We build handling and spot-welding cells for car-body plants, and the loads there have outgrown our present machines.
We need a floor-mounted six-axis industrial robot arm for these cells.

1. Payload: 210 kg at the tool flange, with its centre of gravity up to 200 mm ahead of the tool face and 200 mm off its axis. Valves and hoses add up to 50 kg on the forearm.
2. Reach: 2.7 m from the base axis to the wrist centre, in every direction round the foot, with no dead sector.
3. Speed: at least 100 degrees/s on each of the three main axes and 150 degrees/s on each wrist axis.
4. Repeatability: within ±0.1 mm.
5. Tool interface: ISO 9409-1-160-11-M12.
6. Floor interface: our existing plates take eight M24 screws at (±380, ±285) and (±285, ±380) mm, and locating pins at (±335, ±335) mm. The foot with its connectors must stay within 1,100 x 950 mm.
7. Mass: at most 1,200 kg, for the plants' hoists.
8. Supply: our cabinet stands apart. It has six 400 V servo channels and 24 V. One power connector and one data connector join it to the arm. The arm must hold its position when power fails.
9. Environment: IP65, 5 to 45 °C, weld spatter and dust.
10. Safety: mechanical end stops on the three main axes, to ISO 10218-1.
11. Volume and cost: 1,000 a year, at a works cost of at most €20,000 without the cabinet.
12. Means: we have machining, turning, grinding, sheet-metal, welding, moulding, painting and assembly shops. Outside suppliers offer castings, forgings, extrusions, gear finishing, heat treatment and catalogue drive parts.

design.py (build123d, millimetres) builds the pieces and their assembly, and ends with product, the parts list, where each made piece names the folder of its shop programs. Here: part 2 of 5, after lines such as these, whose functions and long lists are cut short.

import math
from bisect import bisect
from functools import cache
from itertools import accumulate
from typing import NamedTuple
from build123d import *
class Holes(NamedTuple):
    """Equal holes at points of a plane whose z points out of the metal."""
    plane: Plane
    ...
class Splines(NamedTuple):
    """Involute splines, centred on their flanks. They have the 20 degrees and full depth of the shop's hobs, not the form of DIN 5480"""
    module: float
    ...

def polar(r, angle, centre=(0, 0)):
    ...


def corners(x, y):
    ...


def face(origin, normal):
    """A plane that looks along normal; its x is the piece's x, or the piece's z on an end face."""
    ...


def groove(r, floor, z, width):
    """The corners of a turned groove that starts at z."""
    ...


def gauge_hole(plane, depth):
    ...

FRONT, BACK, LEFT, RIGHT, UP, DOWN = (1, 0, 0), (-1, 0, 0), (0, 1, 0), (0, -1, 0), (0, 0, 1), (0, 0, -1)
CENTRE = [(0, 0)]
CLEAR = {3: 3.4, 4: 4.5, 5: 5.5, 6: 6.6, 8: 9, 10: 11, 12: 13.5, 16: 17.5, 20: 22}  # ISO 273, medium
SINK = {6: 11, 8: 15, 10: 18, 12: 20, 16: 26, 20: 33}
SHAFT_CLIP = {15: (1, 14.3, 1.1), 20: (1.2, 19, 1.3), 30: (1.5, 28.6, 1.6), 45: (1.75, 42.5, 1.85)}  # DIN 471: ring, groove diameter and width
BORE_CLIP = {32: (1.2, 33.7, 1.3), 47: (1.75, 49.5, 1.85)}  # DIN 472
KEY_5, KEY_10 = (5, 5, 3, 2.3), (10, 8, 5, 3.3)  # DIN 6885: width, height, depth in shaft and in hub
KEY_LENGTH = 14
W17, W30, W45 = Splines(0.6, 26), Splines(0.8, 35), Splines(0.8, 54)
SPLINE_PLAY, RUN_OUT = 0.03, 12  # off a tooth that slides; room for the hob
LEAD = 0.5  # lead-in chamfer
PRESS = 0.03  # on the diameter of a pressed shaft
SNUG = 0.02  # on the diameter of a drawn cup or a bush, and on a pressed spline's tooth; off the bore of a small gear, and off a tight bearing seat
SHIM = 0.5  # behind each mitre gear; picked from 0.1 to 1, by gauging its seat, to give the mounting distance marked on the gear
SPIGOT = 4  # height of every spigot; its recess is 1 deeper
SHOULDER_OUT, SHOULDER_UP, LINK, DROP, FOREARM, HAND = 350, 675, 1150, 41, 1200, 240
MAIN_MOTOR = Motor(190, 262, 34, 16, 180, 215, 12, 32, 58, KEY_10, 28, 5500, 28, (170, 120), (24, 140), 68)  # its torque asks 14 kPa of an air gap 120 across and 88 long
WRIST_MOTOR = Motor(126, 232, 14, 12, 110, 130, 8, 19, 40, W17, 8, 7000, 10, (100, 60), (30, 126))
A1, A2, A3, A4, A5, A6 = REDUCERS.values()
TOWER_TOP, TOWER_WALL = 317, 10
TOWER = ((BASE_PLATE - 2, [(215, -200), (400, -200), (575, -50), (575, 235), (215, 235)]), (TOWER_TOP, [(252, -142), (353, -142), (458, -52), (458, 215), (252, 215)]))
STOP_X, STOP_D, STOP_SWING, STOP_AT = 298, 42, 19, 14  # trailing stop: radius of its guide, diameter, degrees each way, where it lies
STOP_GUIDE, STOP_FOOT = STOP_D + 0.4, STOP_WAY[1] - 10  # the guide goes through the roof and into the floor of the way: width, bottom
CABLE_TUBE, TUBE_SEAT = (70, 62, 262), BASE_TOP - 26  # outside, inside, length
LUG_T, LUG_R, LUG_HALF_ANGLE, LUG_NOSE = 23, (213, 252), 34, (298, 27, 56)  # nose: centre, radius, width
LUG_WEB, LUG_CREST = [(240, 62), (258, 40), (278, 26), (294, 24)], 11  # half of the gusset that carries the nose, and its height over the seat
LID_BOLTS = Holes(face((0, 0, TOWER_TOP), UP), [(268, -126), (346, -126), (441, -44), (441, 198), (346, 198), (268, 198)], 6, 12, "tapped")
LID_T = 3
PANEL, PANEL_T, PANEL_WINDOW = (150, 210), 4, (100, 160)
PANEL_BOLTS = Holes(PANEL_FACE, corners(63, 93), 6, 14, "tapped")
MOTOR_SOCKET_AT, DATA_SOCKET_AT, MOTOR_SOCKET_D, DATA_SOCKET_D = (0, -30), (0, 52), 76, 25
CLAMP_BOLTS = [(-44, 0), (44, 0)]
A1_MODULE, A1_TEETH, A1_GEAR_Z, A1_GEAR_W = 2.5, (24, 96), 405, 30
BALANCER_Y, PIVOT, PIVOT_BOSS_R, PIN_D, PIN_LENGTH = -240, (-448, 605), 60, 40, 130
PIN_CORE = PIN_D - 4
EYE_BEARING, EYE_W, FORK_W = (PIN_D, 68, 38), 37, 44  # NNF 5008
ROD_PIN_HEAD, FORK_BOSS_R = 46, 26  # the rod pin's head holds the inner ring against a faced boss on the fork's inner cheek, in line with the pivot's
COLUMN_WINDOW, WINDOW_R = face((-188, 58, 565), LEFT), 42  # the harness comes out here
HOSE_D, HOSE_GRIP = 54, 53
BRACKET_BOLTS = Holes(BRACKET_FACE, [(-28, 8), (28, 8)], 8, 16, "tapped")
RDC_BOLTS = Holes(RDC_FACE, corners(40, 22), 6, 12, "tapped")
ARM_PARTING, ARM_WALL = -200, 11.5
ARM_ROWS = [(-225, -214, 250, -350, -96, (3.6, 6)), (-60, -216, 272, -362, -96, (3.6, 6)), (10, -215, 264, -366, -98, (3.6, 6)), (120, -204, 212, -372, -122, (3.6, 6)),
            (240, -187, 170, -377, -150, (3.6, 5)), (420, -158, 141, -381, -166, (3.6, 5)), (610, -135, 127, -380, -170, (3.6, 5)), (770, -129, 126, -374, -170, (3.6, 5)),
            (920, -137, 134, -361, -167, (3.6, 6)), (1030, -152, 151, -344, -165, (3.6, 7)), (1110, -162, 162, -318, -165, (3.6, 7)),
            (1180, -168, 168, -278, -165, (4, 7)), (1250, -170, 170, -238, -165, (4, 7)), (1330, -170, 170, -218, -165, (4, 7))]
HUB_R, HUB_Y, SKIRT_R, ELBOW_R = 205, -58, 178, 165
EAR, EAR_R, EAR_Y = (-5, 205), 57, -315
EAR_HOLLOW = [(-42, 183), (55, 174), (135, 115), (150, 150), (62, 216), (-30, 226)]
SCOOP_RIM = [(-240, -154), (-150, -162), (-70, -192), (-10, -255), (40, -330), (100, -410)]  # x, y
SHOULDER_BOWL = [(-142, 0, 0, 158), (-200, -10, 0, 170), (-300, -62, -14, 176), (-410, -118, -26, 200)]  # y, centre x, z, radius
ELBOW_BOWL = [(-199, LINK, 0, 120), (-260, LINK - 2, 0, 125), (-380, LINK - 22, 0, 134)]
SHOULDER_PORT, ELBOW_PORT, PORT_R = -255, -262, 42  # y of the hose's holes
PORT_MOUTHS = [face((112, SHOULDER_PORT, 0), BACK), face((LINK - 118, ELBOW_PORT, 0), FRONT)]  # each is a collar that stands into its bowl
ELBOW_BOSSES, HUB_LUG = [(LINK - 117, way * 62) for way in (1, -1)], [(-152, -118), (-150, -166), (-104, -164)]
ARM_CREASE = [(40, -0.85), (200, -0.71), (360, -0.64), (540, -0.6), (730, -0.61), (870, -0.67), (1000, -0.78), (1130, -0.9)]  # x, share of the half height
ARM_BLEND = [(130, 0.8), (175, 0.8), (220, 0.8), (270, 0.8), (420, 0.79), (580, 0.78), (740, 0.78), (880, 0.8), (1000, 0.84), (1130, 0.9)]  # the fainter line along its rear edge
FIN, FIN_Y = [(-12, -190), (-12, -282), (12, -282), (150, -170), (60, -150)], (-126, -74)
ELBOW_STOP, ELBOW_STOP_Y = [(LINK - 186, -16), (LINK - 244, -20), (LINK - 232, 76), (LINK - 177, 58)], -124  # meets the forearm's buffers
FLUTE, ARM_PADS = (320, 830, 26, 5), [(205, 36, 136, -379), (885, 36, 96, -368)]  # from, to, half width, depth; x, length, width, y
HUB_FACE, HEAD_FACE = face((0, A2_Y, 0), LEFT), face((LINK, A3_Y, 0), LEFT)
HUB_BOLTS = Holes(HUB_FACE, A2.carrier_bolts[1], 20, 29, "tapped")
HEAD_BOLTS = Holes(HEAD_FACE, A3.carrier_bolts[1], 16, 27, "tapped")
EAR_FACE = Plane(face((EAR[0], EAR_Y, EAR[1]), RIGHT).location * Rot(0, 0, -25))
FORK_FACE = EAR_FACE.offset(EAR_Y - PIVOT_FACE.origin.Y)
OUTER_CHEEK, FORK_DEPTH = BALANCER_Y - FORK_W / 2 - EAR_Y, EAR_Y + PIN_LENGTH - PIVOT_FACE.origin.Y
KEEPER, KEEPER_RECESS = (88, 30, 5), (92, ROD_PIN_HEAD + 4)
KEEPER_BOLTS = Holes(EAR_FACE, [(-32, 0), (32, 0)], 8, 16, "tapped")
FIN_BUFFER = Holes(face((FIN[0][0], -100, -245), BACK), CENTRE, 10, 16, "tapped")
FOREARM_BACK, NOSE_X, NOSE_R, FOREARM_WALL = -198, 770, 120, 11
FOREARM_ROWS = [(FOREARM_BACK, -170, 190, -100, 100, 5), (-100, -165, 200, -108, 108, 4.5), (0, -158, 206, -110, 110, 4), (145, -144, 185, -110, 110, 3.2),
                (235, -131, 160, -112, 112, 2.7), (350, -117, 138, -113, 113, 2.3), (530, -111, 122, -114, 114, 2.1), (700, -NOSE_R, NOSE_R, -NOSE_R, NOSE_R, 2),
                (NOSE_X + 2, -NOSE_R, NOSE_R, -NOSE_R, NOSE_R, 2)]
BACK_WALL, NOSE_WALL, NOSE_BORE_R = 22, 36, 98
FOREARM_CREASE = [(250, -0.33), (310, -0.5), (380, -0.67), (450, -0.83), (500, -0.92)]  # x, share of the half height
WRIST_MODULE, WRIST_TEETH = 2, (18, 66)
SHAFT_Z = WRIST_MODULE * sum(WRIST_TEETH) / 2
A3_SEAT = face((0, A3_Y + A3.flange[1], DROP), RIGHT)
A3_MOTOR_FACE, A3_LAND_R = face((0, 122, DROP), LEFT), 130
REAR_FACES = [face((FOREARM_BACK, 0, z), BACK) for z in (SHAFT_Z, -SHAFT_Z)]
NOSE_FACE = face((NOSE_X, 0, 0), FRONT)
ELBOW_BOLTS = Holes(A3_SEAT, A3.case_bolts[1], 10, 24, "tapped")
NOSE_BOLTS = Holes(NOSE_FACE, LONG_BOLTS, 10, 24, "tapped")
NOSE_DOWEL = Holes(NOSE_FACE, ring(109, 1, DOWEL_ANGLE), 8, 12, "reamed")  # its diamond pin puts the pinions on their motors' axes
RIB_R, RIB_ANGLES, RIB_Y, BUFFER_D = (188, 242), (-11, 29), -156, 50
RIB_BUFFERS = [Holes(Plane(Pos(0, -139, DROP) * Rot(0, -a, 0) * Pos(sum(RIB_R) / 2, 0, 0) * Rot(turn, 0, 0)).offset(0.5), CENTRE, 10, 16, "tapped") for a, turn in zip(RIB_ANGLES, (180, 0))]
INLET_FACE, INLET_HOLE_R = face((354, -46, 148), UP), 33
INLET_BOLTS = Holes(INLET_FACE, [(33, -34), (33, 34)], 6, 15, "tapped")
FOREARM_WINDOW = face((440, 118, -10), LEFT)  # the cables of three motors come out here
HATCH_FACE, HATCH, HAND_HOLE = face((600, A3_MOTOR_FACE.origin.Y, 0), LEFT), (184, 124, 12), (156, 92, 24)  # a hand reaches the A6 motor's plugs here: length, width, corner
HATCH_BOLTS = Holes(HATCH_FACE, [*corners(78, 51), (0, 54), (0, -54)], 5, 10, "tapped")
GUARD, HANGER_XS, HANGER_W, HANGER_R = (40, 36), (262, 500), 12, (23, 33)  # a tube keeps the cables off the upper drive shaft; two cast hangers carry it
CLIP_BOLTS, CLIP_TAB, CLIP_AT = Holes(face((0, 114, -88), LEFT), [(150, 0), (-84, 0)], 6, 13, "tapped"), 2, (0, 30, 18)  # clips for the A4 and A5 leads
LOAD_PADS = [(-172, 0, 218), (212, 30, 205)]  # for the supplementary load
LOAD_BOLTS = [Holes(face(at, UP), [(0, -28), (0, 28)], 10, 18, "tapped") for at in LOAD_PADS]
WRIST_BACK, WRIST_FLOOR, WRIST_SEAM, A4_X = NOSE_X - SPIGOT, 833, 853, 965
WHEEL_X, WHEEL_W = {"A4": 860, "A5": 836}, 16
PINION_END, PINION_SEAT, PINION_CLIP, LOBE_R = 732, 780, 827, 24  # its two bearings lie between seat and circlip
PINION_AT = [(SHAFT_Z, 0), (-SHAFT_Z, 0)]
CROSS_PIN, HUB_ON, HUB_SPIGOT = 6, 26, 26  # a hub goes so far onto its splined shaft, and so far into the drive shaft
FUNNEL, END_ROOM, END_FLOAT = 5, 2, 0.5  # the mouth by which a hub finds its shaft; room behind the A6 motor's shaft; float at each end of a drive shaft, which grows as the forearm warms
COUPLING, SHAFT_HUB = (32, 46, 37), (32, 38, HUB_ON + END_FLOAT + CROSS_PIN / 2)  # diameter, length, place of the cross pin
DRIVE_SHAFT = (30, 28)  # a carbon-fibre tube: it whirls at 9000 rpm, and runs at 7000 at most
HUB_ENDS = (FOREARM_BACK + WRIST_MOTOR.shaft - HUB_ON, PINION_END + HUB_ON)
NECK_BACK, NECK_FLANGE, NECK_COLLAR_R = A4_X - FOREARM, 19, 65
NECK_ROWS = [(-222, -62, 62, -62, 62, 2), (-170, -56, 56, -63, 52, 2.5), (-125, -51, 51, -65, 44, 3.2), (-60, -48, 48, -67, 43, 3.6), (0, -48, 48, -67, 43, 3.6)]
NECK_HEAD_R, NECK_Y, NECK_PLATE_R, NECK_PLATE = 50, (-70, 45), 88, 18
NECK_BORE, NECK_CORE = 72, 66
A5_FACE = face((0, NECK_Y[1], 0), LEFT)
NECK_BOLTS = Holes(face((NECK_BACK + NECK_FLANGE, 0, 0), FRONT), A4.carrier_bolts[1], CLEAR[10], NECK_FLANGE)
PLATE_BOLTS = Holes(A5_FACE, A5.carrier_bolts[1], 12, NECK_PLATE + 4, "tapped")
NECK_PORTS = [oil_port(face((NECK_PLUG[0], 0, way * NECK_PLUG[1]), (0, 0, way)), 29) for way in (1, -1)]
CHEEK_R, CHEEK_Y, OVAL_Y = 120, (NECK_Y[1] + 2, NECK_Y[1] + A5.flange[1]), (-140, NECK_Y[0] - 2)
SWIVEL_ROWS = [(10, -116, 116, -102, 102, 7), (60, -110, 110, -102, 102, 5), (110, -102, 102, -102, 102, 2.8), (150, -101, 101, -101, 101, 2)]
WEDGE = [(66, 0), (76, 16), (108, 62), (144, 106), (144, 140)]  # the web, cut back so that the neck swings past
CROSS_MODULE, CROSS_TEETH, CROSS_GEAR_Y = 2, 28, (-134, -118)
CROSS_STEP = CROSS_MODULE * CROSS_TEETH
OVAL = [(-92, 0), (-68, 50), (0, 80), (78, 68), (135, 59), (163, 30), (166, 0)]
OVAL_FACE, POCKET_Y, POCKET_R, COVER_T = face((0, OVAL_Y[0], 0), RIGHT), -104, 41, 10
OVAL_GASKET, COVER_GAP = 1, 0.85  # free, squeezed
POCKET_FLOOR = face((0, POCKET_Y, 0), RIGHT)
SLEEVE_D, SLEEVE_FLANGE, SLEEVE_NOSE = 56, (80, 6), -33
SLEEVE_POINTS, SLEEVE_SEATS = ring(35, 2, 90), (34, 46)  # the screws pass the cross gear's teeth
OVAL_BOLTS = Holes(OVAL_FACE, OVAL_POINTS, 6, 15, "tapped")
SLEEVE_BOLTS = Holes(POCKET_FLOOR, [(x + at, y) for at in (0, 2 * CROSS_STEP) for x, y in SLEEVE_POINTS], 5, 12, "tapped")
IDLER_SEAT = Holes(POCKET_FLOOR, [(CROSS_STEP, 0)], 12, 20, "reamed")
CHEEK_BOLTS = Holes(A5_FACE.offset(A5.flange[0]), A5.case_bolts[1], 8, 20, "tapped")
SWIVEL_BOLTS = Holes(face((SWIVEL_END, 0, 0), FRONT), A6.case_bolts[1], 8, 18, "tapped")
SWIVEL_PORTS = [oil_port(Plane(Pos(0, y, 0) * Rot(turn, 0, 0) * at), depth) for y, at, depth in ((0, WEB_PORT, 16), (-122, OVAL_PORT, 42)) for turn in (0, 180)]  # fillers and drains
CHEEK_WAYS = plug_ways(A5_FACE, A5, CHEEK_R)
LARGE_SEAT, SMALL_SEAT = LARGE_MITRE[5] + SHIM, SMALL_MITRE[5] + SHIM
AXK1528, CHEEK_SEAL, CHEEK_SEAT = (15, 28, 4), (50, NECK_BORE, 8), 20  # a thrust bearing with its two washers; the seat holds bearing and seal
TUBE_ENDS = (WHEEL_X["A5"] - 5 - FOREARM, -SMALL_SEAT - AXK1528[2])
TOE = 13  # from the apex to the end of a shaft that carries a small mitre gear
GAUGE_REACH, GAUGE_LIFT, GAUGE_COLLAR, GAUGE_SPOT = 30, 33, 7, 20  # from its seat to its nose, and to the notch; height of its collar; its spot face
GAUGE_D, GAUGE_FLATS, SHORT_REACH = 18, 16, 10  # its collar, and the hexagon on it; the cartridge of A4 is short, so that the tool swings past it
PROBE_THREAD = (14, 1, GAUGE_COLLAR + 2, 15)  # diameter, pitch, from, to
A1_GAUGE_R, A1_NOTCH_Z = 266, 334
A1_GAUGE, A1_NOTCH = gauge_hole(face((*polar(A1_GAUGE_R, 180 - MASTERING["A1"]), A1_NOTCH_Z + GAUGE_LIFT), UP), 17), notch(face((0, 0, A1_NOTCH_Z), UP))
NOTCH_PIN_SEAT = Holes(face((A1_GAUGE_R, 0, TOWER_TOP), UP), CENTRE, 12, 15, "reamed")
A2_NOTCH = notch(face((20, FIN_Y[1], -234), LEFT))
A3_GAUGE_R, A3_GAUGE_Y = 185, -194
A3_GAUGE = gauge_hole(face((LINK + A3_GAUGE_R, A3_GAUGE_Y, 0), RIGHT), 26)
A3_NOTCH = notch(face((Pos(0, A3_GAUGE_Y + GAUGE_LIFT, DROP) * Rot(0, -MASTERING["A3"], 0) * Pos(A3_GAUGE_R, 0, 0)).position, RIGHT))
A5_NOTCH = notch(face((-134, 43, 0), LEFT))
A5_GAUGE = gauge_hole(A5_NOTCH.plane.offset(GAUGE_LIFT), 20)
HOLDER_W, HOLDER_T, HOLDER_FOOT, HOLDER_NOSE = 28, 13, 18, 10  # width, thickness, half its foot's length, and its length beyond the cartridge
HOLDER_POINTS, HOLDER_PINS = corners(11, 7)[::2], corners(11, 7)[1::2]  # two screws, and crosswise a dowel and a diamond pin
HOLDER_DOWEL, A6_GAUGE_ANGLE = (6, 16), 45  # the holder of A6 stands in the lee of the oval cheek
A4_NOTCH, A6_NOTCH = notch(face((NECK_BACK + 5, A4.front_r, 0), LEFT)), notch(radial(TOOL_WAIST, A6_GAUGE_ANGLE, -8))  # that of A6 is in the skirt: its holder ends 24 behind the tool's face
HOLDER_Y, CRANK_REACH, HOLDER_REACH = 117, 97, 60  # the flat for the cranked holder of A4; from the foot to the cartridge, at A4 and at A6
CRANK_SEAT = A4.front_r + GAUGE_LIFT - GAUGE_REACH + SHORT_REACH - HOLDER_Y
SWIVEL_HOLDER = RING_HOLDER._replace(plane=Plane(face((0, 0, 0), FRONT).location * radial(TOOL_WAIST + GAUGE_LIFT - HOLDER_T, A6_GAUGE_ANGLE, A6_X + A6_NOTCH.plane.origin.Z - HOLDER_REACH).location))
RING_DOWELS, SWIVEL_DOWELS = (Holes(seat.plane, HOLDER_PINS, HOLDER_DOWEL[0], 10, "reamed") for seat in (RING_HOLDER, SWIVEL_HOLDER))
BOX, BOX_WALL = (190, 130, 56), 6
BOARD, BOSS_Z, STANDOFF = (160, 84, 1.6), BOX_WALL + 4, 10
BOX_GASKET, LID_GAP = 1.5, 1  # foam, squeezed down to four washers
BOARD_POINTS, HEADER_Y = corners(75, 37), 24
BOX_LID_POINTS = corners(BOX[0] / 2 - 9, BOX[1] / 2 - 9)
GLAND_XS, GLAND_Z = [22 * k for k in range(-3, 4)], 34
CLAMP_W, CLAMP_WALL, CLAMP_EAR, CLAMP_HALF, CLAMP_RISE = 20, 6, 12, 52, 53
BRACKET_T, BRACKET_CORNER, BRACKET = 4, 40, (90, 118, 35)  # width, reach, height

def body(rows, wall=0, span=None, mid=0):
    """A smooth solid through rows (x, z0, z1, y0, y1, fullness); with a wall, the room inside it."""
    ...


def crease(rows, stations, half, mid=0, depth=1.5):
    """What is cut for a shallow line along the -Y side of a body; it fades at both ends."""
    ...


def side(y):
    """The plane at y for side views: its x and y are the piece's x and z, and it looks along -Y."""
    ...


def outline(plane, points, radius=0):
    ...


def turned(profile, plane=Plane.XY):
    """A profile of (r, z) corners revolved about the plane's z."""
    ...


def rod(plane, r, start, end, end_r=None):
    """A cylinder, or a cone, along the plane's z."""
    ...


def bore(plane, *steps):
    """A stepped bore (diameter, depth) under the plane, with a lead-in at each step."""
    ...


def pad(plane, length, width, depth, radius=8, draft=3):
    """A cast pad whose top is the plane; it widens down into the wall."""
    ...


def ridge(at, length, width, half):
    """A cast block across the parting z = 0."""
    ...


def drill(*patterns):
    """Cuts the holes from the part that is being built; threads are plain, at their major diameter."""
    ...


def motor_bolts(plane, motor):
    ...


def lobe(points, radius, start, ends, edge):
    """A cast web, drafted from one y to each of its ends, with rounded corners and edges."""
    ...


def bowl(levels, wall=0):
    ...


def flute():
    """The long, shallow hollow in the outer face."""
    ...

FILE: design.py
@cache
def link_arm_outside():
    with BuildPart() as arm:
        add(body(ARM_ROWS, mid=ARM_PARTING))
        with BuildSketch(side(0)):
            with BuildLine():
                hub = CenterArc((0, 0), HUB_R, 107, 145)
                ear = ThreePointArc(hub @ 0, polar(EAR_R, 150, EAR), polar(EAR_R, 100, EAR))
                head = CenterArc((LINK, 0), ELBOW_R, -75, 150)
                Polyline(hub @ 1, polar(300, -18, tuple(hub @ 1)), polar(300, 195, tuple(head @ 0)), head @ 0)
                Polyline(ear @ 1, polar(300, 10, tuple(ear @ 1)), polar(300, 165, tuple(head @ 1)), head @ 1)
            make_face()
        extrude(amount=420, mode=Mode.INTERSECT)
        add(rod(face((0, 0, 0), LEFT), HUB_R - 1, -155, HUB_Y, HUB_R - 4))
        add(rod(HEAD_FACE, ELBOW_R - 8, -30, 0, ELBOW_R - 10))
        add(lobe(FIN, 8, -100, FIN_Y, 6))
        add(lobe(ELBOW_STOP, 8, -190, (ELBOW_STOP_Y,), 5))
        add(lobe([(LINK + 140, -44), (LINK + 216, 0), (LINK + 140, 44)], 18, A3_GAUGE_Y + 11, (A3_GAUGE_Y, A3_GAUGE_Y + 22), 2))  # carries the A3 gauge cartridge
        add([pad(face((x, y, 0), RIGHT), length, width, 14, 6, 25) for x, length, width, y in ARM_PADS])
        add(lobe(HUB_LUG, 6, -150, (-110, -156), 3))
        add([flute(), crease(ARM_ROWS, ARM_CREASE, 3, ARM_PARTING), crease(ARM_ROWS, ARM_BLEND, 3, ARM_PARTING, 0.8)], mode=Mode.SUBTRACT)
        add(turned([(0, 0), (150, 0), (152, -3), (SKIRT_R - 2, -3), (SKIRT_R, 50), (0, 50)], HUB_FACE), mode=Mode.SUBTRACT)
    return arm.part


@cache
def link_arm_scoop(stock=0):
    """What is cut away at the shoulder: the slanted rim, and the fork for the rod's eye."""
    with BuildPart() as scoop:
        with BuildSketch(Plane.XY.offset(-300)):
            with BuildLine():
                Spline(*SCOOP_RIM)
                Polyline(SCOOP_RIM[-1], (SCOOP_RIM[0][0], SCOOP_RIM[-1][1]), SCOOP_RIM[0])
            make_face()
        extrude(amount=600, dir=UP)
        with BuildSketch(side(0)):
            with Locations((EAR[0] + 80, EAR[1] + 80)):
                RectangleRounded(2 * EAR_R + 164, 2 * EAR_R + 164, EAR_R + 2)
        extrude(amount=420, mode=Mode.SUBTRACT)
        with BuildSketch(side(BALANCER_Y + FORK_W / 2)) as fork:
            Polygon((EAR[0] + 190, EAR[1] + 70), (EAR[0] + 20, EAR[1] - 50), (EAR[0] - 230, EAR[1] - 112), (EAR[0] - 230, EAR[1] + 90), (EAR[0] + 190, EAR[1] + 90), align=None)
            fillet(fork.vertices().sort_by_distance((*EAR, 0))[0], 40)
        extrude(amount=FORK_W, dir=RIGHT)
        add(rod(FORK_FACE, FORK_BOSS_R, -FORK_W / 2, stock), mode=Mode.SUBTRACT)
    return scoop.part


@cache
def link_arm_room(stock=0):
    with BuildPart() as room:
        add(body(ARM_ROWS, ARM_WALL, (70, LINK - 60), ARM_PARTING))
        add([bowl(SHOULDER_BOWL, ARM_WALL + 3), bowl(ELBOW_BOWL, ARM_WALL)], mode=Mode.SUBTRACT)
        extrude(outline(side(0), [(40, 146), (240, 288), (40, 288)]), amount=420, dir=RIGHT, mode=Mode.SUBTRACT)
        add([bowl(SHOULDER_BOWL), bowl(ELBOW_BOWL)])
        add([rod(mouth, PORT_R + 9, -depth, 0) for mouth, depth in zip(PORT_MOUTHS, (60, 34))], mode=Mode.SUBTRACT)
        add([rod(face((x, ELBOW_BOWL[0][0], z), RIGHT), 20, -5, 30, 17) for x, z in ELBOW_BOSSES], mode=Mode.SUBTRACT)
        add([rod(mouth, PORT_R, -100, 20) for mouth in PORT_MOUTHS])
        add([lobe(EAR_HOLLOW, 14, -155, (-175, -136), 9), rod(EAR_FACE, PIN_CORE / 2, -PIN_LENGTH - 25, 0), rod(EAR_FACE, ROD_PIN_HEAD / 2 - 2, -OUTER_CHEEK - 1, stock)])
        with BuildSketch(EAR_FACE.offset(stock)):
            SlotOverall(*KEEPER_RECESS)
        extrude(amount=60)
    return room.part


def make_link_arm():
    with BuildPart() as arm:
        add(link_arm_outside())
        add(link_arm_scoop(), mode=Mode.SUBTRACT)
        add(link_arm_room(), mode=Mode.SUBTRACT)
        add([bore(HUB_FACE, (2 * A2.spigot_r, SPIGOT + 1)), bore(HEAD_FACE, (2 * A3.spigot_r, SPIGOT + 1)), bore(EAR_FACE, (ROD_PIN_HEAD, OUTER_CHEEK + 1)),
             rod(FORK_FACE, PIN_D / 2, -FORK_DEPTH, 1)], mode=Mode.SUBTRACT)
        drill(HUB_BOLTS, HEAD_BOLTS, KEEPER_BOLTS, FIN_BUFFER, A3_GAUGE, A2_NOTCH)
    return arm.part


# ==== Forearm

@cache
def forearm_outside():
    """With stock on the nose."""
    with BuildPart() as rib:
        with BuildSketch(Plane.XY.offset(DROP).rotated((0, -RIB_ANGLES[0], 0))) as shape:
            Polygon((RIB_R[0] - 4, 0), (RIB_R[0], RIB_Y), (RIB_R[1], RIB_Y), (RIB_R[1] + 24, -80), (RIB_R[1] + 26, 0), align=None)
            fillet(shape.vertices().group_by(Axis.Y)[0], 18)
        revolve(axis=Axis((0, 0, DROP), RIGHT), revolution_arc=RIB_ANGLES[1] - RIB_ANGLES[0])
    with BuildPart() as forearm:
        add(body(FOREARM_ROWS))
        add(turned([(0, 0), (A3.flange_r, 0), (A3.flange_r + 2, -50), (150, -110), (0, -110)], A3_SEAT))
        add(rod(A3_MOTOR_FACE, A3_LAND_R + 8, -50, 0, A3_LAND_R))
        add(rib.part)
        add([rod(seat.plane, 10, -44, 0, BUFFER_D / 2 + 1) for seat in RIB_BUFFERS])
        add(rod(A3_NOTCH.plane, 8.5, -80, 0, 7))
        add([pad(face(at, UP), 40, 90, 66) for at in LOAD_PADS])
        add(pad(INLET_FACE, 88, 88, 62, 12))
        add([rod(Plane(at), 13, -30, 0, 9) for at in CLIP_BOLTS.places()])
        add(crease(FOREARM_ROWS, FOREARM_CREASE, 5), mode=Mode.SUBTRACT)
        add(rod(FOREARM_WINDOW, WINDOW_R + 12, -26, 0, WINDOW_R + 9))
        add(pad(HATCH_FACE, *HATCH[:2], 34, HATCH[2]))
    return forearm.part


def hanger(x):
    with BuildPart() as part:
        with BuildSketch(face((x, 0, SHAFT_Z), FRONT)):
            Circle(HANGER_R[1])
            Rectangle(80, 2 * HANGER_R[1], align=(Align.MIN, Align.CENTER))
            Circle(HANGER_R[0], mode=Mode.SUBTRACT)
        extrude(amount=HANGER_W)
    return part.part


@cache
def forearm_room():
    with BuildPart() as room:
        add(body(FOREARM_ROWS, FOREARM_WALL, (FOREARM_BACK + BACK_WALL, NOSE_X - NOSE_WALL)))
        add([rod(A3_SEAT, A3.flange_r - 2, -33, 0), rod(A3_MOTOR_FACE, 124, -36, 0)], mode=Mode.SUBTRACT)
        add(turned([(0, 5), (A3.rear_r - 3, 5), (A3.rear_r - 3, -18), (A3.rear_r + 3, -24), (A3.rear_r + 2, -88), (0, -88)], A3_SEAT))
        add(rod(A3_MOTOR_FACE, MAIN_MOTOR.spigot_d / 2 - 3, -50, 5))
        add([rod(plane, WRIST_MOTOR.spigot_d / 2 - 5, -30, 5) for plane in REAR_FACES])
        with BuildSketch(NOSE_FACE.offset(8)):
            Circle(NOSE_BORE_R - 2)
            with Locations(*PINION_AT):
                Circle(20)
        extrude(amount=-NOSE_WALL - 14)
        add(rod(FOREARM_WINDOW, WINDOW_R, -68, 7))
        with BuildSketch(HATCH_FACE.offset(7)):
            RectangleRounded(*HAND_HOLE)
        extrude(amount=-50)
        add(rod(face((0, 0, -SHAFT_Z), FRONT), DRIVE_SHAFT[0] / 2 + 4, 250, 720))  # room for the lower drive shaft
        add(rod(INLET_FACE, INLET_HOLE_R, -80, 5))
        add([hanger(x) for x in HANGER_XS], mode=Mode.SUBTRACT)
        hollow = outline(Plane.XY.offset(DROP).rotated((0, -RIB_ANGLES[0] - 8, 0)), [(RIB_R[0] + 12, -40), (RIB_R[0] + 14, RIB_Y + 16), (RIB_R[1] - 10, RIB_Y + 16), (RIB_R[1] + 12, -40)], 8)
        revolve(hollow, Axis((0, 0, DROP), RIGHT), RIB_ANGLES[1] - RIB_ANGLES[0] - 16)
    return room.part


def make_forearm():
    with BuildPart() as forearm:
        add(forearm_outside())
        add(forearm_room(), mode=Mode.SUBTRACT)
        add(rod(NOSE_FACE, NOSE_R + 10, 0, 10), mode=Mode.SUBTRACT)
        add([bore(A3_SEAT, (2 * A3.rear_r, 24)), bore(A3_MOTOR_FACE, (MAIN_MOTOR.spigot_d, 38)), bore(NOSE_FACE, (2 * NOSE_BORE_R, SPIGOT + 1)),
             *(bore(plane, (WRIST_MOTOR.spigot_d, SPIGOT + 1)) for plane in REAR_FACES)], mode=Mode.SUBTRACT)
        drill(ELBOW_BOLTS, NOSE_BOLTS, NOSE_DOWEL, motor_bolts(A3_MOTOR_FACE, MAIN_MOTOR), *(motor_bolts(plane, WRIST_MOTOR) for plane in REAR_FACES), INLET_BOLTS, *RIB_BUFFERS, *LOAD_BOLTS,
              CLIP_BOLTS, HATCH_BOLTS, A3_NOTCH)
    return forearm.part


# ==== Wrist neck and swivel housing

NECK_FACE, NECK_SIDE = face((NECK_BACK, 0, 0), BACK), face((0, NECK_Y[0], 0), RIGHT)


@cache
def wrist_neck_outside():
    with BuildPart() as neck:
        add(body(NECK_ROWS))
        add(turned([(0, 0), (A4.front_r, 0), (A4.front_r, -10), (A4.front_r - 10, -NECK_FLANGE), (NECK_COLLAR_R, -NECK_FLANGE), (NECK_COLLAR_R, -NECK_FLANGE - 3), (0, -NECK_FLANGE - 40)], NECK_FACE))
        add(turned([(0, 0), (NECK_PLATE_R, 0), (NECK_PLATE_R, 2 - NECK_PLATE, 4), (NECK_HEAD_R, -NECK_PLATE, 3), (NECK_HEAD_R, NECK_Y[0] - NECK_Y[1]), (0, NECK_Y[0] - NECK_Y[1])], A5_FACE))
        add([rod(port.plane, 16, -10, 0, 11) for port in NECK_PORTS])
    return neck.part


def wrist_neck_room(reach=5):
    with BuildPart() as room:
        add(rod(NECK_FACE, NECK_CORE / 2, NECK_BACK, reach))
        add(rod(A5_FACE, NECK_CORE / 2 + 1, NECK_Y[0] - NECK_Y[1] - reach, reach))
    return room.part


def make_wrist_neck():
    with BuildPart() as neck:
        add(wrist_neck_outside())
        add(wrist_neck_room(), mode=Mode.SUBTRACT)
        add([bore(NECK_FACE, (NECK_BORE, -NECK_BACK - LARGE_SEAT)), bore(A5_FACE, (NECK_BORE, SPIGOT + 1)), bore(NECK_SIDE, (NECK_BORE - SNUG, CHEEK_SEAT))], mode=Mode.SUBTRACT)
        add(rod(A5_NOTCH.plane, GAUGE_SPOT / 2, 0, 5), mode=Mode.SUBTRACT)
        drill(NECK_BOLTS, PLATE_BOLTS, *NECK_PORTS, A4_NOTCH, A5_NOTCH)
    return neck.part


def oval(plane):
    with BuildSketch(plane) as sketch:
        with BuildLine():
            Spline(*OVAL, *[(x, -z) for x, z in OVAL[-2:0:-1]], periodic=True)
        make_face()
    return sketch.sketch


def swivel_gap(y0, y1):
    """The room between the cheeks, behind the web."""
    with BuildPart() as gap:
        extrude(outline(side(y1), [*WEDGE, (-140, 140), (-140, -140), *[(x, -z) for x, z in WEDGE[:0:-1]]]), amount=y1 - y0, dir=RIGHT)
        add(rod(face((0, y1, 0), RIGHT), NECK_PLATE_R + 2, 0, NECK_PLATE + 4))
    return gap.part


def holder_pad():
    """Stands on the oval cheek; its slanted top has stock"""
    with BuildPart() as part:
        add(pad(face(SWIVEL_HOLDER.plane.origin + Vector(0, 4, 12), UP), 2 * HOLDER_FOOT + 2, 31, 44, draft=2))
        add(rod(SWIVEL_HOLDER.plane, 2 * HOLDER_W, 2, 40), mode=Mode.SUBTRACT)
    return part.part


@cache
def swivel_housing_outside():
    with BuildPart() as swivel:
        add(body(SWIVEL_ROWS))
        add(turned([(0, 0), (A6.flange_r, 0), (A6.flange_r, -24), (96, -34), (0, -34)], SWIVEL_BOLTS.plane))
        add(swivel_gap(-160, CHEEK_Y[0]), mode=Mode.SUBTRACT)
        add(turned([(0, CHEEK_Y[0]), (CHEEK_R, CHEEK_Y[0], 3), (CHEEK_R, CHEEK_Y[1]), (0, CHEEK_Y[1])], face((0, 0, 0), LEFT)))
        extrude(oval(OVAL_FACE), amount=OVAL_Y[1] - OVAL_Y[0], dir=LEFT)
        add([ridge(A5_GAUGE.plane.origin + Vector(3, -7, 0), 32, 16, 14), holder_pad()])
    return swivel.part


@cache
def swivel_housing_rooms():
    """Cored: the bevel gears' chamber, the spur gears' pocket and the seat of the A5 reducer."""
    with BuildPart() as chamber:
        extrude(outline(side(60), [(84, -14), (84, 14), (135, 76), (180, 76), (180, -76), (135, -76)], 6), amount=120, dir=RIGHT)
        add(rod(SWIVEL_BOLTS.plane, A6.rear_r - 4, -100, 8), mode=Mode.INTERSECT)
        add([rod(A5_FACE, A5.flange_r + 4, -10, 40), rod(A5_FACE, NECK_PLATE_R + 10, -28, 0)], mode=Mode.SUBTRACT)
        add(rod(SWIVEL_BOLTS.plane, A6.rear_r - 3, -22, 8))
    with BuildPart() as pocket:
        with BuildSketch(POCKET_FLOOR.offset(3)):
            with Locations((CROSS_STEP, 0)):
                SlotCenterToCenter(2 * CROSS_STEP, 2 * POCKET_R - 6)
            with Locations((-POCKET_R, 0)):
                SlotOverall(70, 40)
        extrude(amount=42)
        add([rod(face((x, POCKET_Y, 0), RIGHT), SLEEVE_D / 2 - 3, -depth, 5) for x, depth in ((0, 36), (2 * CROSS_STEP, 50))])
    seat = turned([(0, -2), (A5.front_r - 3, -2), (A5.front_r - 3, A5.flange[0] + 3), (A5.flange_r - 2, A5.flange[0] + 3), (A5.flange_r - 2, 68), (0, 68)], A5_FACE)
    return chamber.part, pocket.part, seat

def make_swivel_housing():
    with BuildPart() as swivel:
        add(swivel_housing_outside())
        add(list(swivel_housing_rooms()), mode=Mode.SUBTRACT)
        with BuildSketch(POCKET_FLOOR):
            with Locations((CROSS_STEP, 0)):
                SlotCenterToCenter(2 * CROSS_STEP, 2 * POCKET_R)
        extrude(amount=40, mode=Mode.SUBTRACT)
        add([bore(A5_FACE.offset(A5.flange[1]), (2 * A5.flange_r + 2, 20), (2 * A5.front_r, 60)), bore(SWIVEL_BOLTS.plane, (2 * A6.rear_r, 20)),
             *(bore(face((x, POCKET_Y, 0), RIGHT), (SLEEVE_D, depth)) for x, depth in zip((0, 2 * CROSS_STEP), SLEEVE_SEATS))], mode=Mode.SUBTRACT)
        add([rod(A5_GAUGE.plane, GAUGE_SPOT / 2, 0, 5), rod(SWIVEL_HOLDER.plane, HOLDER_W, 0, 5)], mode=Mode.SUBTRACT)
        drill(OVAL_BOLTS, SLEEVE_BOLTS, IDLER_SEAT, CHEEK_BOLTS, SWIVEL_BOLTS, *SWIVEL_PORTS, *CHEEK_WAYS, A5_GAUGE, SWIVEL_HOLDER, SWIVEL_DOWELS)
    return swivel.part


# ==== Covers and fittings of base and column

def plate_holes(points, d):
    """Cuts round holes from the sketch that is being drawn."""
    with Locations(*points):
        Circle(d / 2, mode=Mode.SUBTRACT)


def make_base_lid():
    with BuildPart() as lid:
        with BuildSketch():
            add(outline(Plane.XY, TOWER[1][1], 12))
            plate_holes(LID_BOLTS.points, CLEAR[6])
            plate_holes([(A1_GAUGE_R, 0)], CLEAR[NOTCH_PIN_SEAT.d])
        extrude(amount=LID_T)
    return lid.part


def socket_points(d, at=(0, 0)):
    return [(at[0] + x, at[1] + y) for x, y in corners(d / 2 + 1.5, d / 2 + 1.5)]


SOCKET_BOLTS = Holes(face((0, 0, PANEL_T), UP), socket_points(MOTOR_SOCKET_D, MOTOR_SOCKET_AT) + socket_points(DATA_SOCKET_D, DATA_SOCKET_AT), 4, PANEL_T + 2, "tapped")


def make_connector_panel():
    with BuildPart() as panel:
        with BuildSketch():
            RectangleRounded(*PANEL, 10)
            plate_holes(PANEL_BOLTS.points, CLEAR[6])
            plate_holes([MOTOR_SOCKET_AT], MOTOR_SOCKET_D + 1)
            plate_holes([DATA_SOCKET_AT], DATA_SOCKET_D + 1)
        extrude(amount=PANEL_T)
        drill(SOCKET_BOLTS)
    return panel.part


def tube_profile(outside, inside, length):
    return [(inside / 2, 0, LEAD), (outside / 2, 0, LEAD), (outside / 2, length, LEAD), (inside / 2, length, LEAD)]


CABLE_TUBE_PROFILE = tube_profile(CABLE_TUBE[0] + 2 * PRESS, *CABLE_TUBE[1:])


def make_cable_tube():
    return turned(CABLE_TUBE_PROFILE)


def hatch_plate(thickness, window=None):
    with BuildPart() as plate:
        with BuildSketch():
            RectangleRounded(*HATCH)
            plate_holes(HATCH_BOLTS.points, CLEAR[HATCH_BOLTS.d])
            if window:
                RectangleRounded(*window, mode=Mode.SUBTRACT)
        extrude(amount=thickness)
    return plate.part


def make_hatch_cover():
    return hatch_plate(LID_T)


def make_hatch_gasket():
    return hatch_plate(OVAL_GASKET, HAND_HOLE)


GUARD_START = HANGER_XS[0] - 22
GUARD_PROFILE = tube_profile(*GUARD, HANGER_XS[1] + HANGER_W + 18 - GUARD_START)


def make_shaft_guard():
    return turned(GUARD_PROFILE)


LUG_BOLTS = Holes(face((0, 0, -LUG_T), DOWN), [p for p in A1.case_bolts[1] if p[0] > 190], CLEAR[16], LUG_T, counterbore=(SINK[16], 2))
LUG_PARTING = -8


def stop_lug_outside(stock=0):
    x, r, width = LUG_NOSE
    with BuildPart() as lug:
        with BuildSketch(Plane.XY.offset(LUG_PARTING), mode=Mode.PRIVATE) as arc:
            Circle(LUG_R[1])
            Circle(LUG_R[0], mode=Mode.SUBTRACT)
            Polygon((0, 0), polar(400, -LUG_HALF_ANGLE), polar(400, LUG_HALF_ANGLE), align=None, mode=Mode.INTERSECT)
        extrude(arc.sketch, stock - LUG_PARTING, taper=2)
        extrude(arc.sketch, -LUG_T - LUG_PARTING, taper=2)
        with BuildPart() as nose:
            add(turned([(0, -width / 2), (r, 1 - width / 2), (r, width / 2 - 1), (0, width / 2)], face((x, 0, LUG_PARTING), LEFT)))
            fillet(nose.edges().filter_by(GeomType.CIRCLE), 5)
        levels = []
        for z in (-LUG_T, LUG_PARTING, LUG_CREST):
            draft = 0.06 * abs(z - LUG_PARTING)
            levels.append(outline(Plane.XY.offset(z), [(x, way * (y - draft)) for way in (1, -1) for x, y in LUG_WEB[::way]]))
        loft(levels, ruled=True)
        add(rod(Plane.XY, LUG_R[1] + 2 - stock, stock, 2 * LUG_CREST, LUG_R[1] + 2 - stock / 2), mode=Mode.SUBTRACT)
    return lug.part


def make_stop_lug():
    with BuildPart() as lug:
        add(stop_lug_outside())
        drill(LUG_BOLTS)
    return lug.part


TRAILING_STOP_PROFILE = [(0, STOP_FOOT), (STOP_D / 2, STOP_FOOT, 1), (STOP_D / 2, TOWER_TOP - 0.5, 1), (0, TOWER_TOP - 0.5)]


def make_trailing_stop():
    """The lug takes it along by its buffer, so that A1 passes a full turn. At the end of the guide it bears on roof and floor alike; the drive's peak bends it with 125 MPa"""
    return turned(TRAILING_STOP_PROFILE)


def cartridge_profile(reach):
    nose = [(4.5, -reach, LEAD), (4.5, -12), (6, -12, 0.8)] if reach > 12 else [(6, -reach, 0.8)]
    return [(3, -reach), *nose, (6, -2.5), (5.2, -2.5), (5.2, 0), (GAUGE_D / 2, 0, LEAD), (GAUGE_D / 2, GAUGE_COLLAR, LEAD),
            (6.2, GAUGE_COLLAR), (6.2, PROBE_THREAD[2]), (7, PROBE_THREAD[2]), (7, PROBE_THREAD[3], 0.8), (3, PROBE_THREAD[3])]


def cartridge(reach):
    """The mastering probe screws onto it, and its bore guides the probe's stylus."""
    with BuildPart() as part:
        add(turned(cartridge_profile(reach)))
        add(hexagon(Plane.XY.offset(-reach), GAUGE_FLATS, reach + PROBE_THREAD[3]), mode=Mode.INTERSECT)
    return part.part


def make_gauge_cartridge():
    return cartridge(GAUGE_REACH)


def make_short_cartridge():
    return cartridge(SHORT_REACH)


NOTCH_PIN_PROFILE = [(0, TOWER_TOP - NOTCH_PIN_SEAT.depth), ((NOTCH_PIN_SEAT.d + PRESS) / 2, TOWER_TOP - NOTCH_PIN_SEAT.depth, LEAD), ((NOTCH_PIN_SEAT.d + PRESS) / 2, A1_NOTCH_Z, LEAD), (0, A1_NOTCH_Z)]


def make_notch_pin():  # carries the notch of A1 above the base's lid
    with BuildPart() as pin:
        add(turned(NOTCH_PIN_PROFILE))
        drill(A1_NOTCH)
    return pin.part


HOLDER_TOP = face((0, HOLDER_T, 0), LEFT)
HOLDER_HOLES = [Holes(HOLDER_TOP, HOLDER_POINTS, CLEAR[6], HOLDER_T),
                Holes(face((0, 0, 0), RIGHT), [(x, -y) for x, y in HOLDER_PINS], HOLDER_DOWEL[0], HOLDER_DOWEL[1] - RING_DOWELS.depth + 1, "reamed")]  # blind, so the dowels are captive
A4_GAUGE, A6_GAUGE = gauge_hole(face((CRANK_REACH, CRANK_SEAT, 0), LEFT), SHORT_REACH + 2), gauge_hole(face((HOLDER_REACH, HOLDER_T, 0), LEFT), HOLDER_T + 2)
CRANK_X, CRANK_CLEAR = (70, 75, 80), 3  # the back, knee and front of its leg; its bridge's height over the foot


def holder_outline():
    with BuildSketch() as sketch:
        with Locations((-HOLDER_FOOT, 0)):
            Rectangle(HOLDER_FOOT + HOLDER_REACH + HOLDER_NOSE, HOLDER_T, align=Align.MIN)
    return sketch.sketch


def crank_outline():
    (rear, knee, front), end, low = CRANK_X, CRANK_REACH + HOLDER_NOSE, CRANK_SEAT - SHORT_REACH
    with BuildSketch() as sketch:
        Polygon((-HOLDER_FOOT, 0), (HOLDER_FOOT - CRANK_CLEAR, 0), (HOLDER_FOOT, CRANK_CLEAR), (rear, CRANK_CLEAR), (rear, low), (end, low), (end, CRANK_SEAT), (front, CRANK_SEAT),
                (front, HOLDER_T + knee - front), (knee, HOLDER_T), (-HOLDER_FOOT, HOLDER_T), align=None)
        fillet([sketch.vertices().sort_by_distance((x, y, 0))[0] for x, y in ((HOLDER_FOOT, CRANK_CLEAR), (rear, CRANK_CLEAR), (front, CRANK_SEAT))], 6.5)
    return sketch.sketch


def holder(side_view, gauge):
    with BuildPart() as part:
        extrude(side_view, amount=HOLDER_W / 2, both=True)
        drill(*HOLDER_HOLES, gauge)
    return part.part


def make_gauge_holder():  # carries the cartridge of A6 across the reducer
    return holder(holder_outline(), A6_GAUGE)


def make_cranked_holder():  # carries that of A4 across the reducer's flange and down to the neck
    return holder(crank_outline(), A4_GAUGE)


BRACKET_HOLES = [(0, -BRACKET[1] + CLAMP_HALF + 2 + x) for x, _ in CLAMP_BOLTS]
BRACKET_DROP = 11  # from the middle of its pad to its underside
BRACKET_FIXING = Holes(face((0, -BRACKET_T, BRACKET_DROP), RIGHT), BRACKET_BOLTS.points, CLEAR[8], BRACKET_T)
BRACKET_CLAMPING = Holes(face((0, 0, BRACKET_T), UP), BRACKET_HOLES, CLEAR[8], BRACKET_T)


def make_hose_bracket():
    width, reach, height = BRACKET
    with BuildPart() as bracket:
        with BuildSketch(Plane.YZ) as angle:
            Polygon((0, 0), (0, height), (-BRACKET_T, height), (-BRACKET_T, BRACKET_T), (-reach, BRACKET_T), (-reach, 0), align=None)
            fillet(angle.vertices().sort_by_distance((0, 0, 0))[0], 2 * BRACKET_T)
            fillet(angle.vertices().sort_by_distance((-BRACKET_T, BRACKET_T, 0))[0], BRACKET_T)
        extrude(amount=width / 2, both=True)
        fillet(bracket.edges().filter_by(Axis.Z).group_by(Axis.Y)[0], BRACKET_CORNER)
        drill(BRACKET_FIXING, BRACKET_CLAMPING)
    return bracket.part


def clamp_outline(height):
    """Half a hose clamp, from the hose's centre: the cap, or the taller seat."""
    with BuildSketch() as sketch:
        Rectangle(2 * CLAMP_HALF, 2 * height)
        Circle(HOSE_D / 2 + CLAMP_WALL + 1)
        fillet([v for v in sketch.vertices() if abs(v.X) < CLAMP_HALF - 1] or sketch.vertices(), 6.5 if height == CLAMP_EAR else 2)
        Circle(HOSE_GRIP / 2, mode=Mode.SUBTRACT)
        Rectangle(200, 200, align=(Align.CENTER, Align.MAX), mode=Mode.SUBTRACT)
    return sketch.sketch


def clamp_holes(height):
    return Holes(face((0, 0, 0), RIGHT), CLAMP_BOLTS, CLEAR[8], height + 4)


def clamp_half(height):
    with BuildPart() as half:
        extrude(clamp_outline(height), amount=CLAMP_W / 2, both=True)
        drill(clamp_holes(height))
    return half.part


def make_clamp_cap():
    return clamp_half(CLAMP_EAR)


def make_clamp_seat():
    return clamp_half(CLAMP_RISE)


GLAND_FACE = face((0, BOX[1] / 2, GLAND_Z), LEFT)
BOX_HOLES = [Holes(face((0, 0, BOX[2]), UP), BOX_LID_POINTS, 4, 10, "tapped"), Holes(face((0, 0, BOX_WALL), UP), RDC_BOLTS.points, CLEAR[6], BOX_WALL),
             Holes(face((0, 0, BOSS_Z), UP), BOARD_POINTS, 3, 6, "tapped"), Holes(GLAND_FACE, [(x, 0) for x in GLAND_XS], 12, BOX_WALL + 4, "tapped", 1.5)]


def converter_box_casting(stock=0):
    with BuildPart() as box:
        with BuildSketch(Plane.XY.offset(BOX[2] + stock)):
            RectangleRounded(BOX[0], BOX[1], 9)
        extrude(amount=-BOX[2] - stock, taper=1)
        with BuildSketch(Plane.XY.offset(BOX[2] + stock)) as room:
            Rectangle(BOX[0] - 2 * BOX_WALL, BOX[1] - 30)
            Rectangle(BOX[0] - 30, BOX[1] - 2 * BOX_WALL)
            fillet(room.vertices(), 4)
        extrude(amount=BOX_WALL - BOX[2] - stock, taper=1.5, mode=Mode.SUBTRACT)
        add([rod(face((x, y, 0), UP), 4.5, BOX_WALL - 1, BOSS_Z, 4) for x, y in BOARD_POINTS])
    return box.part


def make_converter_box():
    with BuildPart() as box:
        add(converter_box_casting())
        drill(*BOX_HOLES)
    return box.part


def make_converter_lid():
    with BuildPart() as lid:
        with BuildSketch():
            RectangleRounded(BOX[0], BOX[1], 9)
            plate_holes(BOX_LID_POINTS, CLEAR[4])
        extrude(amount=LID_T)
    return lid.part


def make_box_gasket():
    with BuildPart() as gasket:
        with BuildSketch():
            RectangleRounded(BOX[0], BOX[1], 9)
            with BuildSketch(mode=Mode.SUBTRACT) as window:
                Rectangle(BOX[0] - 2 * BOX_WALL, BOX[1] - 2 * BOX_WALL)
                chamfer(window.vertices(), 19)
            plate_holes(BOX_LID_POINTS, 10.5)
        extrude(amount=BOX_GASKET)
    return gasket.part


def make_converter_board():  # excites and reads the six resolvers, and keeps the calibration
    with BuildPart() as board:
        with BuildSketch():
            Rectangle(*BOARD[:2])
            plate_holes(BOARD_POINTS, 3.2)
        extrude(amount=BOARD[2])
    return board.part


# ==== Gears and shafts

PRESSURE, BACKLASH = 20, 0.1
# The spur gears run at 12 to 17 m/s, so their flanks are ground after case-hardening. The shop has no gear grinder: it hobs them with stock and sends them out.
GEAR_GRADE, FLANK_STOCK = 6, 0.05  # ISO 1328; on each flank


def half_tooth(module, teeth, r, more=-BACKLASH):
    """Half the angle that an involute tooth takes at radius r; it is so much more than half a pitch thick."""
    involute = lambda a: math.tan(a) - a
    base = module * teeth / 2 * math.cos(math.radians(PRESSURE))
    return math.degrees((math.pi / 2 + more / module) / teeth + involute(math.radians(PRESSURE)) - involute(math.acos(min(base / r, 1))))


def tooth_gap(module, teeth):
    """The gap between two teeth, about +X."""
    pitch = module * teeth / 2
    root, tip = pitch - 1.25 * module, pitch + 1.2 * module
    start = max(root, pitch * math.cos(math.radians(PRESSURE)))
    flank = [polar(r, 180 / teeth - half_tooth(module, teeth, r)) for r in (root, start, (start + tip) / 2, tip)]
    with BuildSketch() as gap:
        with BuildLine():
            for way in (1, -1):
                points = [(x, way * y) for x, y in flank]
                ThreePointArc(*points[1:])
                if start > root:
                    Line(*points[:2])
            for x, y in (flank[0], flank[-1]):
                Line((x, y), (x, -y))
        make_face()
    return gap.sketch.face()


def cut_teeth(module, teeth, start, end):
    gap = Solid.extrude(Pos(0, 0, start) * tooth_gap(module, teeth), (0, 0, end - start))
    add([Rot(0, 0, 360 * (k + 0.5) / teeth) * gap for k in range(teeth)], mode=Mode.SUBTRACT)


def spline_outline(s, more=0):
    """A splined section as the broach cuts it, with a tooth about +X; a shaft's teeth are so much thicker."""
    inner, outer, step = s.bore / 2 - 0.1, s.d / 2, 360 / s.teeth
    flank = [(r, half_tooth(s.module, s.teeth, r, more)) for r in (inner, (inner + outer) / 2, outer)]
    foot = flank[0][1]
    with BuildSketch(mode=Mode.PRIVATE) as sketch:
        with BuildLine():
            for k in range(s.teeth):
                for way in (-1, 1):
                    Line(*(polar(r, k * step + way * foot) for r in (s.root_r, inner)))
                    ThreePointArc(*(polar(r, k * step + way * half) for r, half in flank))
                CenterArc((0, 0), outer, k * step - flank[-1][1], 2 * flank[-1][1])
                CenterArc((0, 0), s.root_r, k * step + foot, step - 2 * foot)
        make_face()
    return sketch.sketch.face()


def cut_splines(s, start, end, more):
    gaps = Face(Wire.make_circle(s.tip_r + 0.1)) - spline_outline(s, more)
    add([Solid.extrude(Pos(0, 0, start) * gap, (0, 0, end - start)) for gap in gaps.faces()], mode=Mode.SUBTRACT)


def cut_hub_splines(s, start, end):
    add(Solid.extrude(Pos(0, 0, start) * spline_outline(s), (0, 0, end - start)), mode=Mode.SUBTRACT)


def splined_end(s, r, end, length):
    """The corners of a shaft's splined end and of the relief behind it, up to the radius r; the length has a sign."""
    last, floor = end + length + math.copysign(RUN_OUT, length), s.root_r - 0.1
    return [(s.tip_r, end, 1), (s.tip_r, end + length), (floor, end + length), (floor, last), (s.tip_r, last), (r, last + math.copysign(3 * (r - s.tip_r), length))]


def cut_keyway(key, d, start, end):
    with Locations((0, 0, start)):
        Box(d / 2 + key[3], key[0], end - start, align=(Align.MIN, Align.CENTER, Align.MIN), mode=Mode.SUBTRACT)


def key_shape(key, d, z, length=KEY_LENGTH):
    """A parallel key in the +X side of a shaft, its middle at z."""
    with BuildPart() as part:
        with BuildSketch(face((d / 2 - key[2], 0, z), FRONT)):
            SlotOverall(length, key[0])
        extrude(amount=key[1])
    return part.part


def clip_groove(d, r, z):
    """The corners of a circlip's groove that starts at z, on a shaft of nominal size d."""
    _, floor, width = SHAFT_CLIP[d]
    return groove(r, floor / 2, z, width)


class Gear(NamedTuple):
    module: float
    teeth: int
    width: float
    bore: float
    key: tuple = ()  # or its splines
    hub: tuple = ()  # diameter, overall length
    collar: tuple = ()  # diameter and length of the hub's end, where that is turned down

    @property
    def profile(self):
        r, tip = self.bore / 2, self.module * (self.teeth / 2 + 1)
        rim = [(tip, 0, 0.3), (tip, self.width, 0.3)]
        if not self.key:  # an idler, whose bearing lies between a shoulder and a circlip
            seat, (_, groove, width) = IDLER_DEPTH - BEARING_6002[2], BORE_CLIP[32]
            return [(r, 0, LEAD), *rim, (14, self.width, LEAD), (14, IDLER_DEPTH), (r, IDLER_DEPTH), (r, seat), (groove / 2, seat), (groove / 2, seat - width), (r, seat - width)]
        if self.collar:
            (hub, end), (collar, length) = self.hub, self.collar
            return [(r, 0, LEAD), *rim, (hub / 2, self.width), (hub / 2, end - length, LEAD), (collar / 2, end - length), (collar / 2, end, LEAD), (r, end, LEAD)]
        if self.hub:
            return [(r, 0, LEAD), *rim, (self.hub[0] / 2, self.width), (self.hub[0] / 2, self.hub[1], LEAD), (r, self.hub[1], LEAD)]
        return [(r, 0, LEAD), *rim, (r, self.width, LEAD)]


BEARING_6002, BEARING_6204, BEARING_6306, BEARING_6910 = (15, 32, 9), (20, 47, 14), (30, NECK_BORE, 19), (50, NECK_BORE, 12)
# Each wrist pinion runs in rollers next to its teeth, and is located by a ball bearing 33 behind them. At rated torque A4's teeth push with 443 N, which puts
# 1090 N on the rollers (C 28.5 kN) and 640 N on the balls (C 13.5 kN): at full speed they last 135,000 and 23,000 hours. Those of A5 carry less.
RNU204 = (26.5, *BEARING_6204[1:])
HK1512, HK3020 = (15, 21, 12), (30, 37, 20)
CENTRE_SEAL, DRIVE_TUBE_SEAL, CROSS_SEAL = (15, 21, 3), (30, 2 * A4.input_r, 7), (20, 32, 7)
SLEEVE_SPAN, SLEEVE_FLOAT, IDLER_DEPTH, CROSS_SEAT = 70, 0.2, 13.5, BEARING_6002[1]  # the span runs over both bearings, whose outer rings slide
CROSS_WASHER = (15.1, 21, 1.5)  # two of them hold a cross gear off its bearing, so that its hub ends outside the circlip and its lugs
CROSS_BEARINGS = (SMALL_SEAT, SMALL_SEAT + SLEEVE_SPAN - BEARING_6002[2])
A1_PINION = Gear(A1_MODULE, A1_TEETH[0], A1_GEAR_W + 2, MAIN_MOTOR.shaft_d, KEY_10, (52, 64), (38, 2))  # H7, pushed over the motor's key; the end screw clamps its collar to the shoulder, with the hub clear of the motor's case
CENTRE_GEAR = Gear(A1_MODULE, A1_TEETH[1], A1_GEAR_W, 2 * A1.input_r - 2 * PRESS, KEY_10)
A4_WHEEL = Gear(WRIST_MODULE, WRIST_TEETH[1], WHEEL_W, W45.bore, W45)
A5_WHEEL = Gear(WRIST_MODULE, WRIST_TEETH[1], WHEEL_W, W30.bore, W30)  # the motor's peak, 73 N m here, puts 10 MPa on its splines
CROSS_GEAR = Gear(CROSS_MODULE, CROSS_TEETH, CROSS_GEAR_Y[1] - CROSS_GEAR_Y[0], 15 - SNUG, KEY_5, (24, -CROSS_GEAR_Y[0] - SMALL_SEAT - SLEEVE_SPAN - 2 * CROSS_WASHER[2]))
IDLER_GEAR = Gear(CROSS_MODULE, CROSS_TEETH, CROSS_GEAR.width, CROSS_SEAT - SNUG)


def spur_gear(gear):
    with BuildPart() as part:
        add(turned(gear.profile))
        cut_teeth(gear.module, gear.teeth, 0, gear.width)
        if isinstance(gear.key, Splines):
            cut_hub_splines(gear.key, 0, gear.width)
        elif gear.key:
            cut_keyway(gear.key, gear.bore, 0, 100)
    return part.part


def make_a1_pinion():
    return spur_gear(A1_PINION)


def make_centre_gear():
    return spur_gear(CENTRE_GEAR)


def make_a4_wheel():
    return spur_gear(A4_WHEEL)


def make_a5_wheel():
    return spur_gear(A5_WHEEL)


def make_cross_gear():
    return spur_gear(CROSS_GEAR)


def make_idler_gear():
    return spur_gear(IDLER_GEAR)


class Shaft(NamedTuple):
    profile: list
    keys: tuple = ()  # (key, diameter, z)
    pins: tuple = ()  # (diameter of the shaft, z)
    splines: tuple = ()  # (size, from, to, what its teeth are thicker than the hub's gaps)

    @property
    def holes(self):
        return [cross_hole(d, z) for d, z in self.pins]


def cross_hole(d, z):
    return Holes(face((0, d / 2, z), LEFT), CENTRE, CROSS_PIN, d)


def shaft_body(shaft):
    with BuildPart() as part:
        add(turned(shaft.profile))
        for key in shaft.keys:
            add(key_shape(*key), mode=Mode.SUBTRACT)
        for splines in shaft.splines:
            cut_splines(*splines)
        if shaft.pins:
            drill(*shaft.holes)
    return part.part


PINION_STUB = HUB_ON - FUNNEL


def pinion_teeth(axis):
    return WHEEL_X[axis] - 1 - PINION_END, WHEEL_X[axis] + WHEEL_W + 1 - PINION_END


def pinion_shaft(axis):
    seat, (start, end), tip = PINION_SEAT - PINION_END, pinion_teeth(axis), WRIST_MODULE * (WRIST_TEETH[0] / 2 + 1)
    shoulder, race = seat + BEARING_6204[2], RNU204[0] / 2
    return Shaft([(0, 0), *splined_end(W17, 10, 0, PINION_STUB), *clip_groove(20, 10, seat - SHAFT_CLIP[20][2]), (10, shoulder), (race, shoulder, LEAD), (race, start),
                  (tip, start, 0.3), (tip, end, 0.3), (0, end)], splines=((W17, 0, PINION_STUB, -SPLINE_PLAY),))


def pinion(axis):
    with BuildPart() as part:
        add(shaft_body(pinion_shaft(axis)))
        cut_teeth(WRIST_MODULE, WRIST_TEETH[0], *pinion_teeth(axis))
    return part.part


def make_a4_pinion():
    return pinion("A4")


def make_a5_pinion():
    return pinion("A5")


PINION_SPACER = (BEARING_6204[1] - 0.1, 40, PINION_CLIP - PINION_SEAT - BEARING_6204[2] - RNU204[2])
PINION_SPACER_PROFILE = tube_profile(*PINION_SPACER)


def make_pinion_spacer():  # between the outer rings; the oil passes through it and both open bearings to the seal
    return turned(PINION_SPACER_PROFILE)


def bar_profile(d, length):
    return [(0, 0), (d / 2, 0, 1), (d / 2, length, 1), (0, length)]


# A thrust bearing at each end of the drive tube holds the centre shaft, so its mitre gear's mesh doesn't depend on the motor.
CENTRE_START = WRIST_BACK + WRIST_MOTOR.shaft + END_ROOM
COUPLED = FOREARM + TUBE_ENDS[0] - AXK1528[2] - SHIM - CENTRE_START  # how far the centre shaft goes into its coupling
PIN_IN = COUPLING[2] - COUPLING[1] + COUPLED
DRIVE_LENGTH = HUB_ENDS[1] - HUB_ENDS[0] - 2 * SHAFT_HUB[1]
CENTRE_LENGTH = FOREARM - TOE - CENTRE_START
MITRE_KEY = 12  # from a shaft's end to the middle of its mitre gear's key
CENTRE_SHAFT = Shaft(bar_profile(15, CENTRE_LENGTH), ((KEY_5, 15, CENTRE_LENGTH - MITRE_KEY),), ((15, PIN_IN),))
TUBE_LENGTH, TUBE_BORE, TUBE_SPLINES = TUBE_ENDS[1] - TUBE_ENDS[0], 18, (25, 16)
NEEDLES_CLEAR = 4  # the tube's needle bearing lies so far beyond the A4 wheel, whose press fit closes the reducer's thin hollow shaft
TUBE_BEARING, TUBE_NEEDLES = -LARGE_SEAT - BEARING_6306[2] - TUBE_ENDS[0], WHEEL_X["A4"] + WHEEL_W + NEEDLES_CLEAR - FOREARM - TUBE_ENDS[0]
TUBE_CLIPS, TUBE_RECESS = (5 - SHAFT_CLIP[30][2], 5 + WHEEL_W, TUBE_BEARING - SHAFT_CLIP[30][2]), TUBE_LENGTH - HK1512[2] - CENTRE_SEAL[2]
TUBE_REAR, TUBE_FRONT = splined_end(W30, 15, 0, TUBE_SPLINES[0]), splined_end(W30, 15, TUBE_LENGTH, -TUBE_SPLINES[1])
DRIVE_TUBE = Shaft([(TUBE_BORE / 2, 0), TUBE_REAR[0], *(p for z in TUBE_CLIPS[:2] for p in clip_groove(30, W30.tip_r, z)), *TUBE_REAR[1:], *clip_groove(30, 15, TUBE_CLIPS[2]), *TUBE_FRONT[::-1],
                    (HK1512[1] / 2, TUBE_LENGTH, LEAD), (HK1512[1] / 2, TUBE_RECESS), (TUBE_BORE / 2, TUBE_RECESS)],
                   splines=((W30, 0, TUBE_SPLINES[0], SNUG), (W30, TUBE_LENGTH - TUBE_SPLINES[1], TUBE_LENGTH, SNUG)))
CROSS_END = -CROSS_GEAR_Y[0]
CROSS_SHAFT = Shaft([(0, TOE), (7.5, TOE, LEAD), (7.5, CROSS_BEARINGS[0] + BEARING_6002[2]), (10, CROSS_BEARINGS[0] + BEARING_6002[2]), (10, CROSS_BEARINGS[1]), (7.5, CROSS_BEARINGS[1]),
                     *clip_groove(15, 7.5, CROSS_END), (7.5, CROSS_END + 3.5, LEAD), (0, CROSS_END + 3.5)], ((KEY_5, 15, TOE + MITRE_KEY), (KEY_5, 15, CROSS_END - 11)))


def make_centre_shaft():
    return shaft_body(CENTRE_SHAFT)


def make_drive_tube():
    return shaft_body(DRIVE_TUBE)


def make_cross_shaft():
    return shaft_body(CROSS_SHAFT)


HUB_BORE_R, HUB_HOLLOW_R, GLUED_R = W17.bore / 2, W17.d / 2 + 1, DRIVE_SHAFT[1] / 2 - 0.1  # a glue line of 0.1
SHAFT_HUB_PROFILE = [(HUB_BORE_R, 0, FUNNEL), (SHAFT_HUB[0] / 2, 0, LEAD), (SHAFT_HUB[0] / 2, SHAFT_HUB[1], LEAD), (GLUED_R, SHAFT_HUB[1]), (GLUED_R, SHAFT_HUB[1] + HUB_SPIGOT, 0.3),
                     (HUB_HOLLOW_R, SHAFT_HUB[1] + HUB_SPIGOT, LEAD), (HUB_HOLLOW_R, HUB_ON + 1), (HUB_BORE_R, HUB_ON + 1)]
COUPLING_PROFILE = [(HUB_BORE_R, 0, FUNNEL), (COUPLING[0] / 2, 0, LEAD), (COUPLING[0] / 2, COUPLING[1], LEAD), (HUB_BORE_R, COUPLING[1], LEAD)]
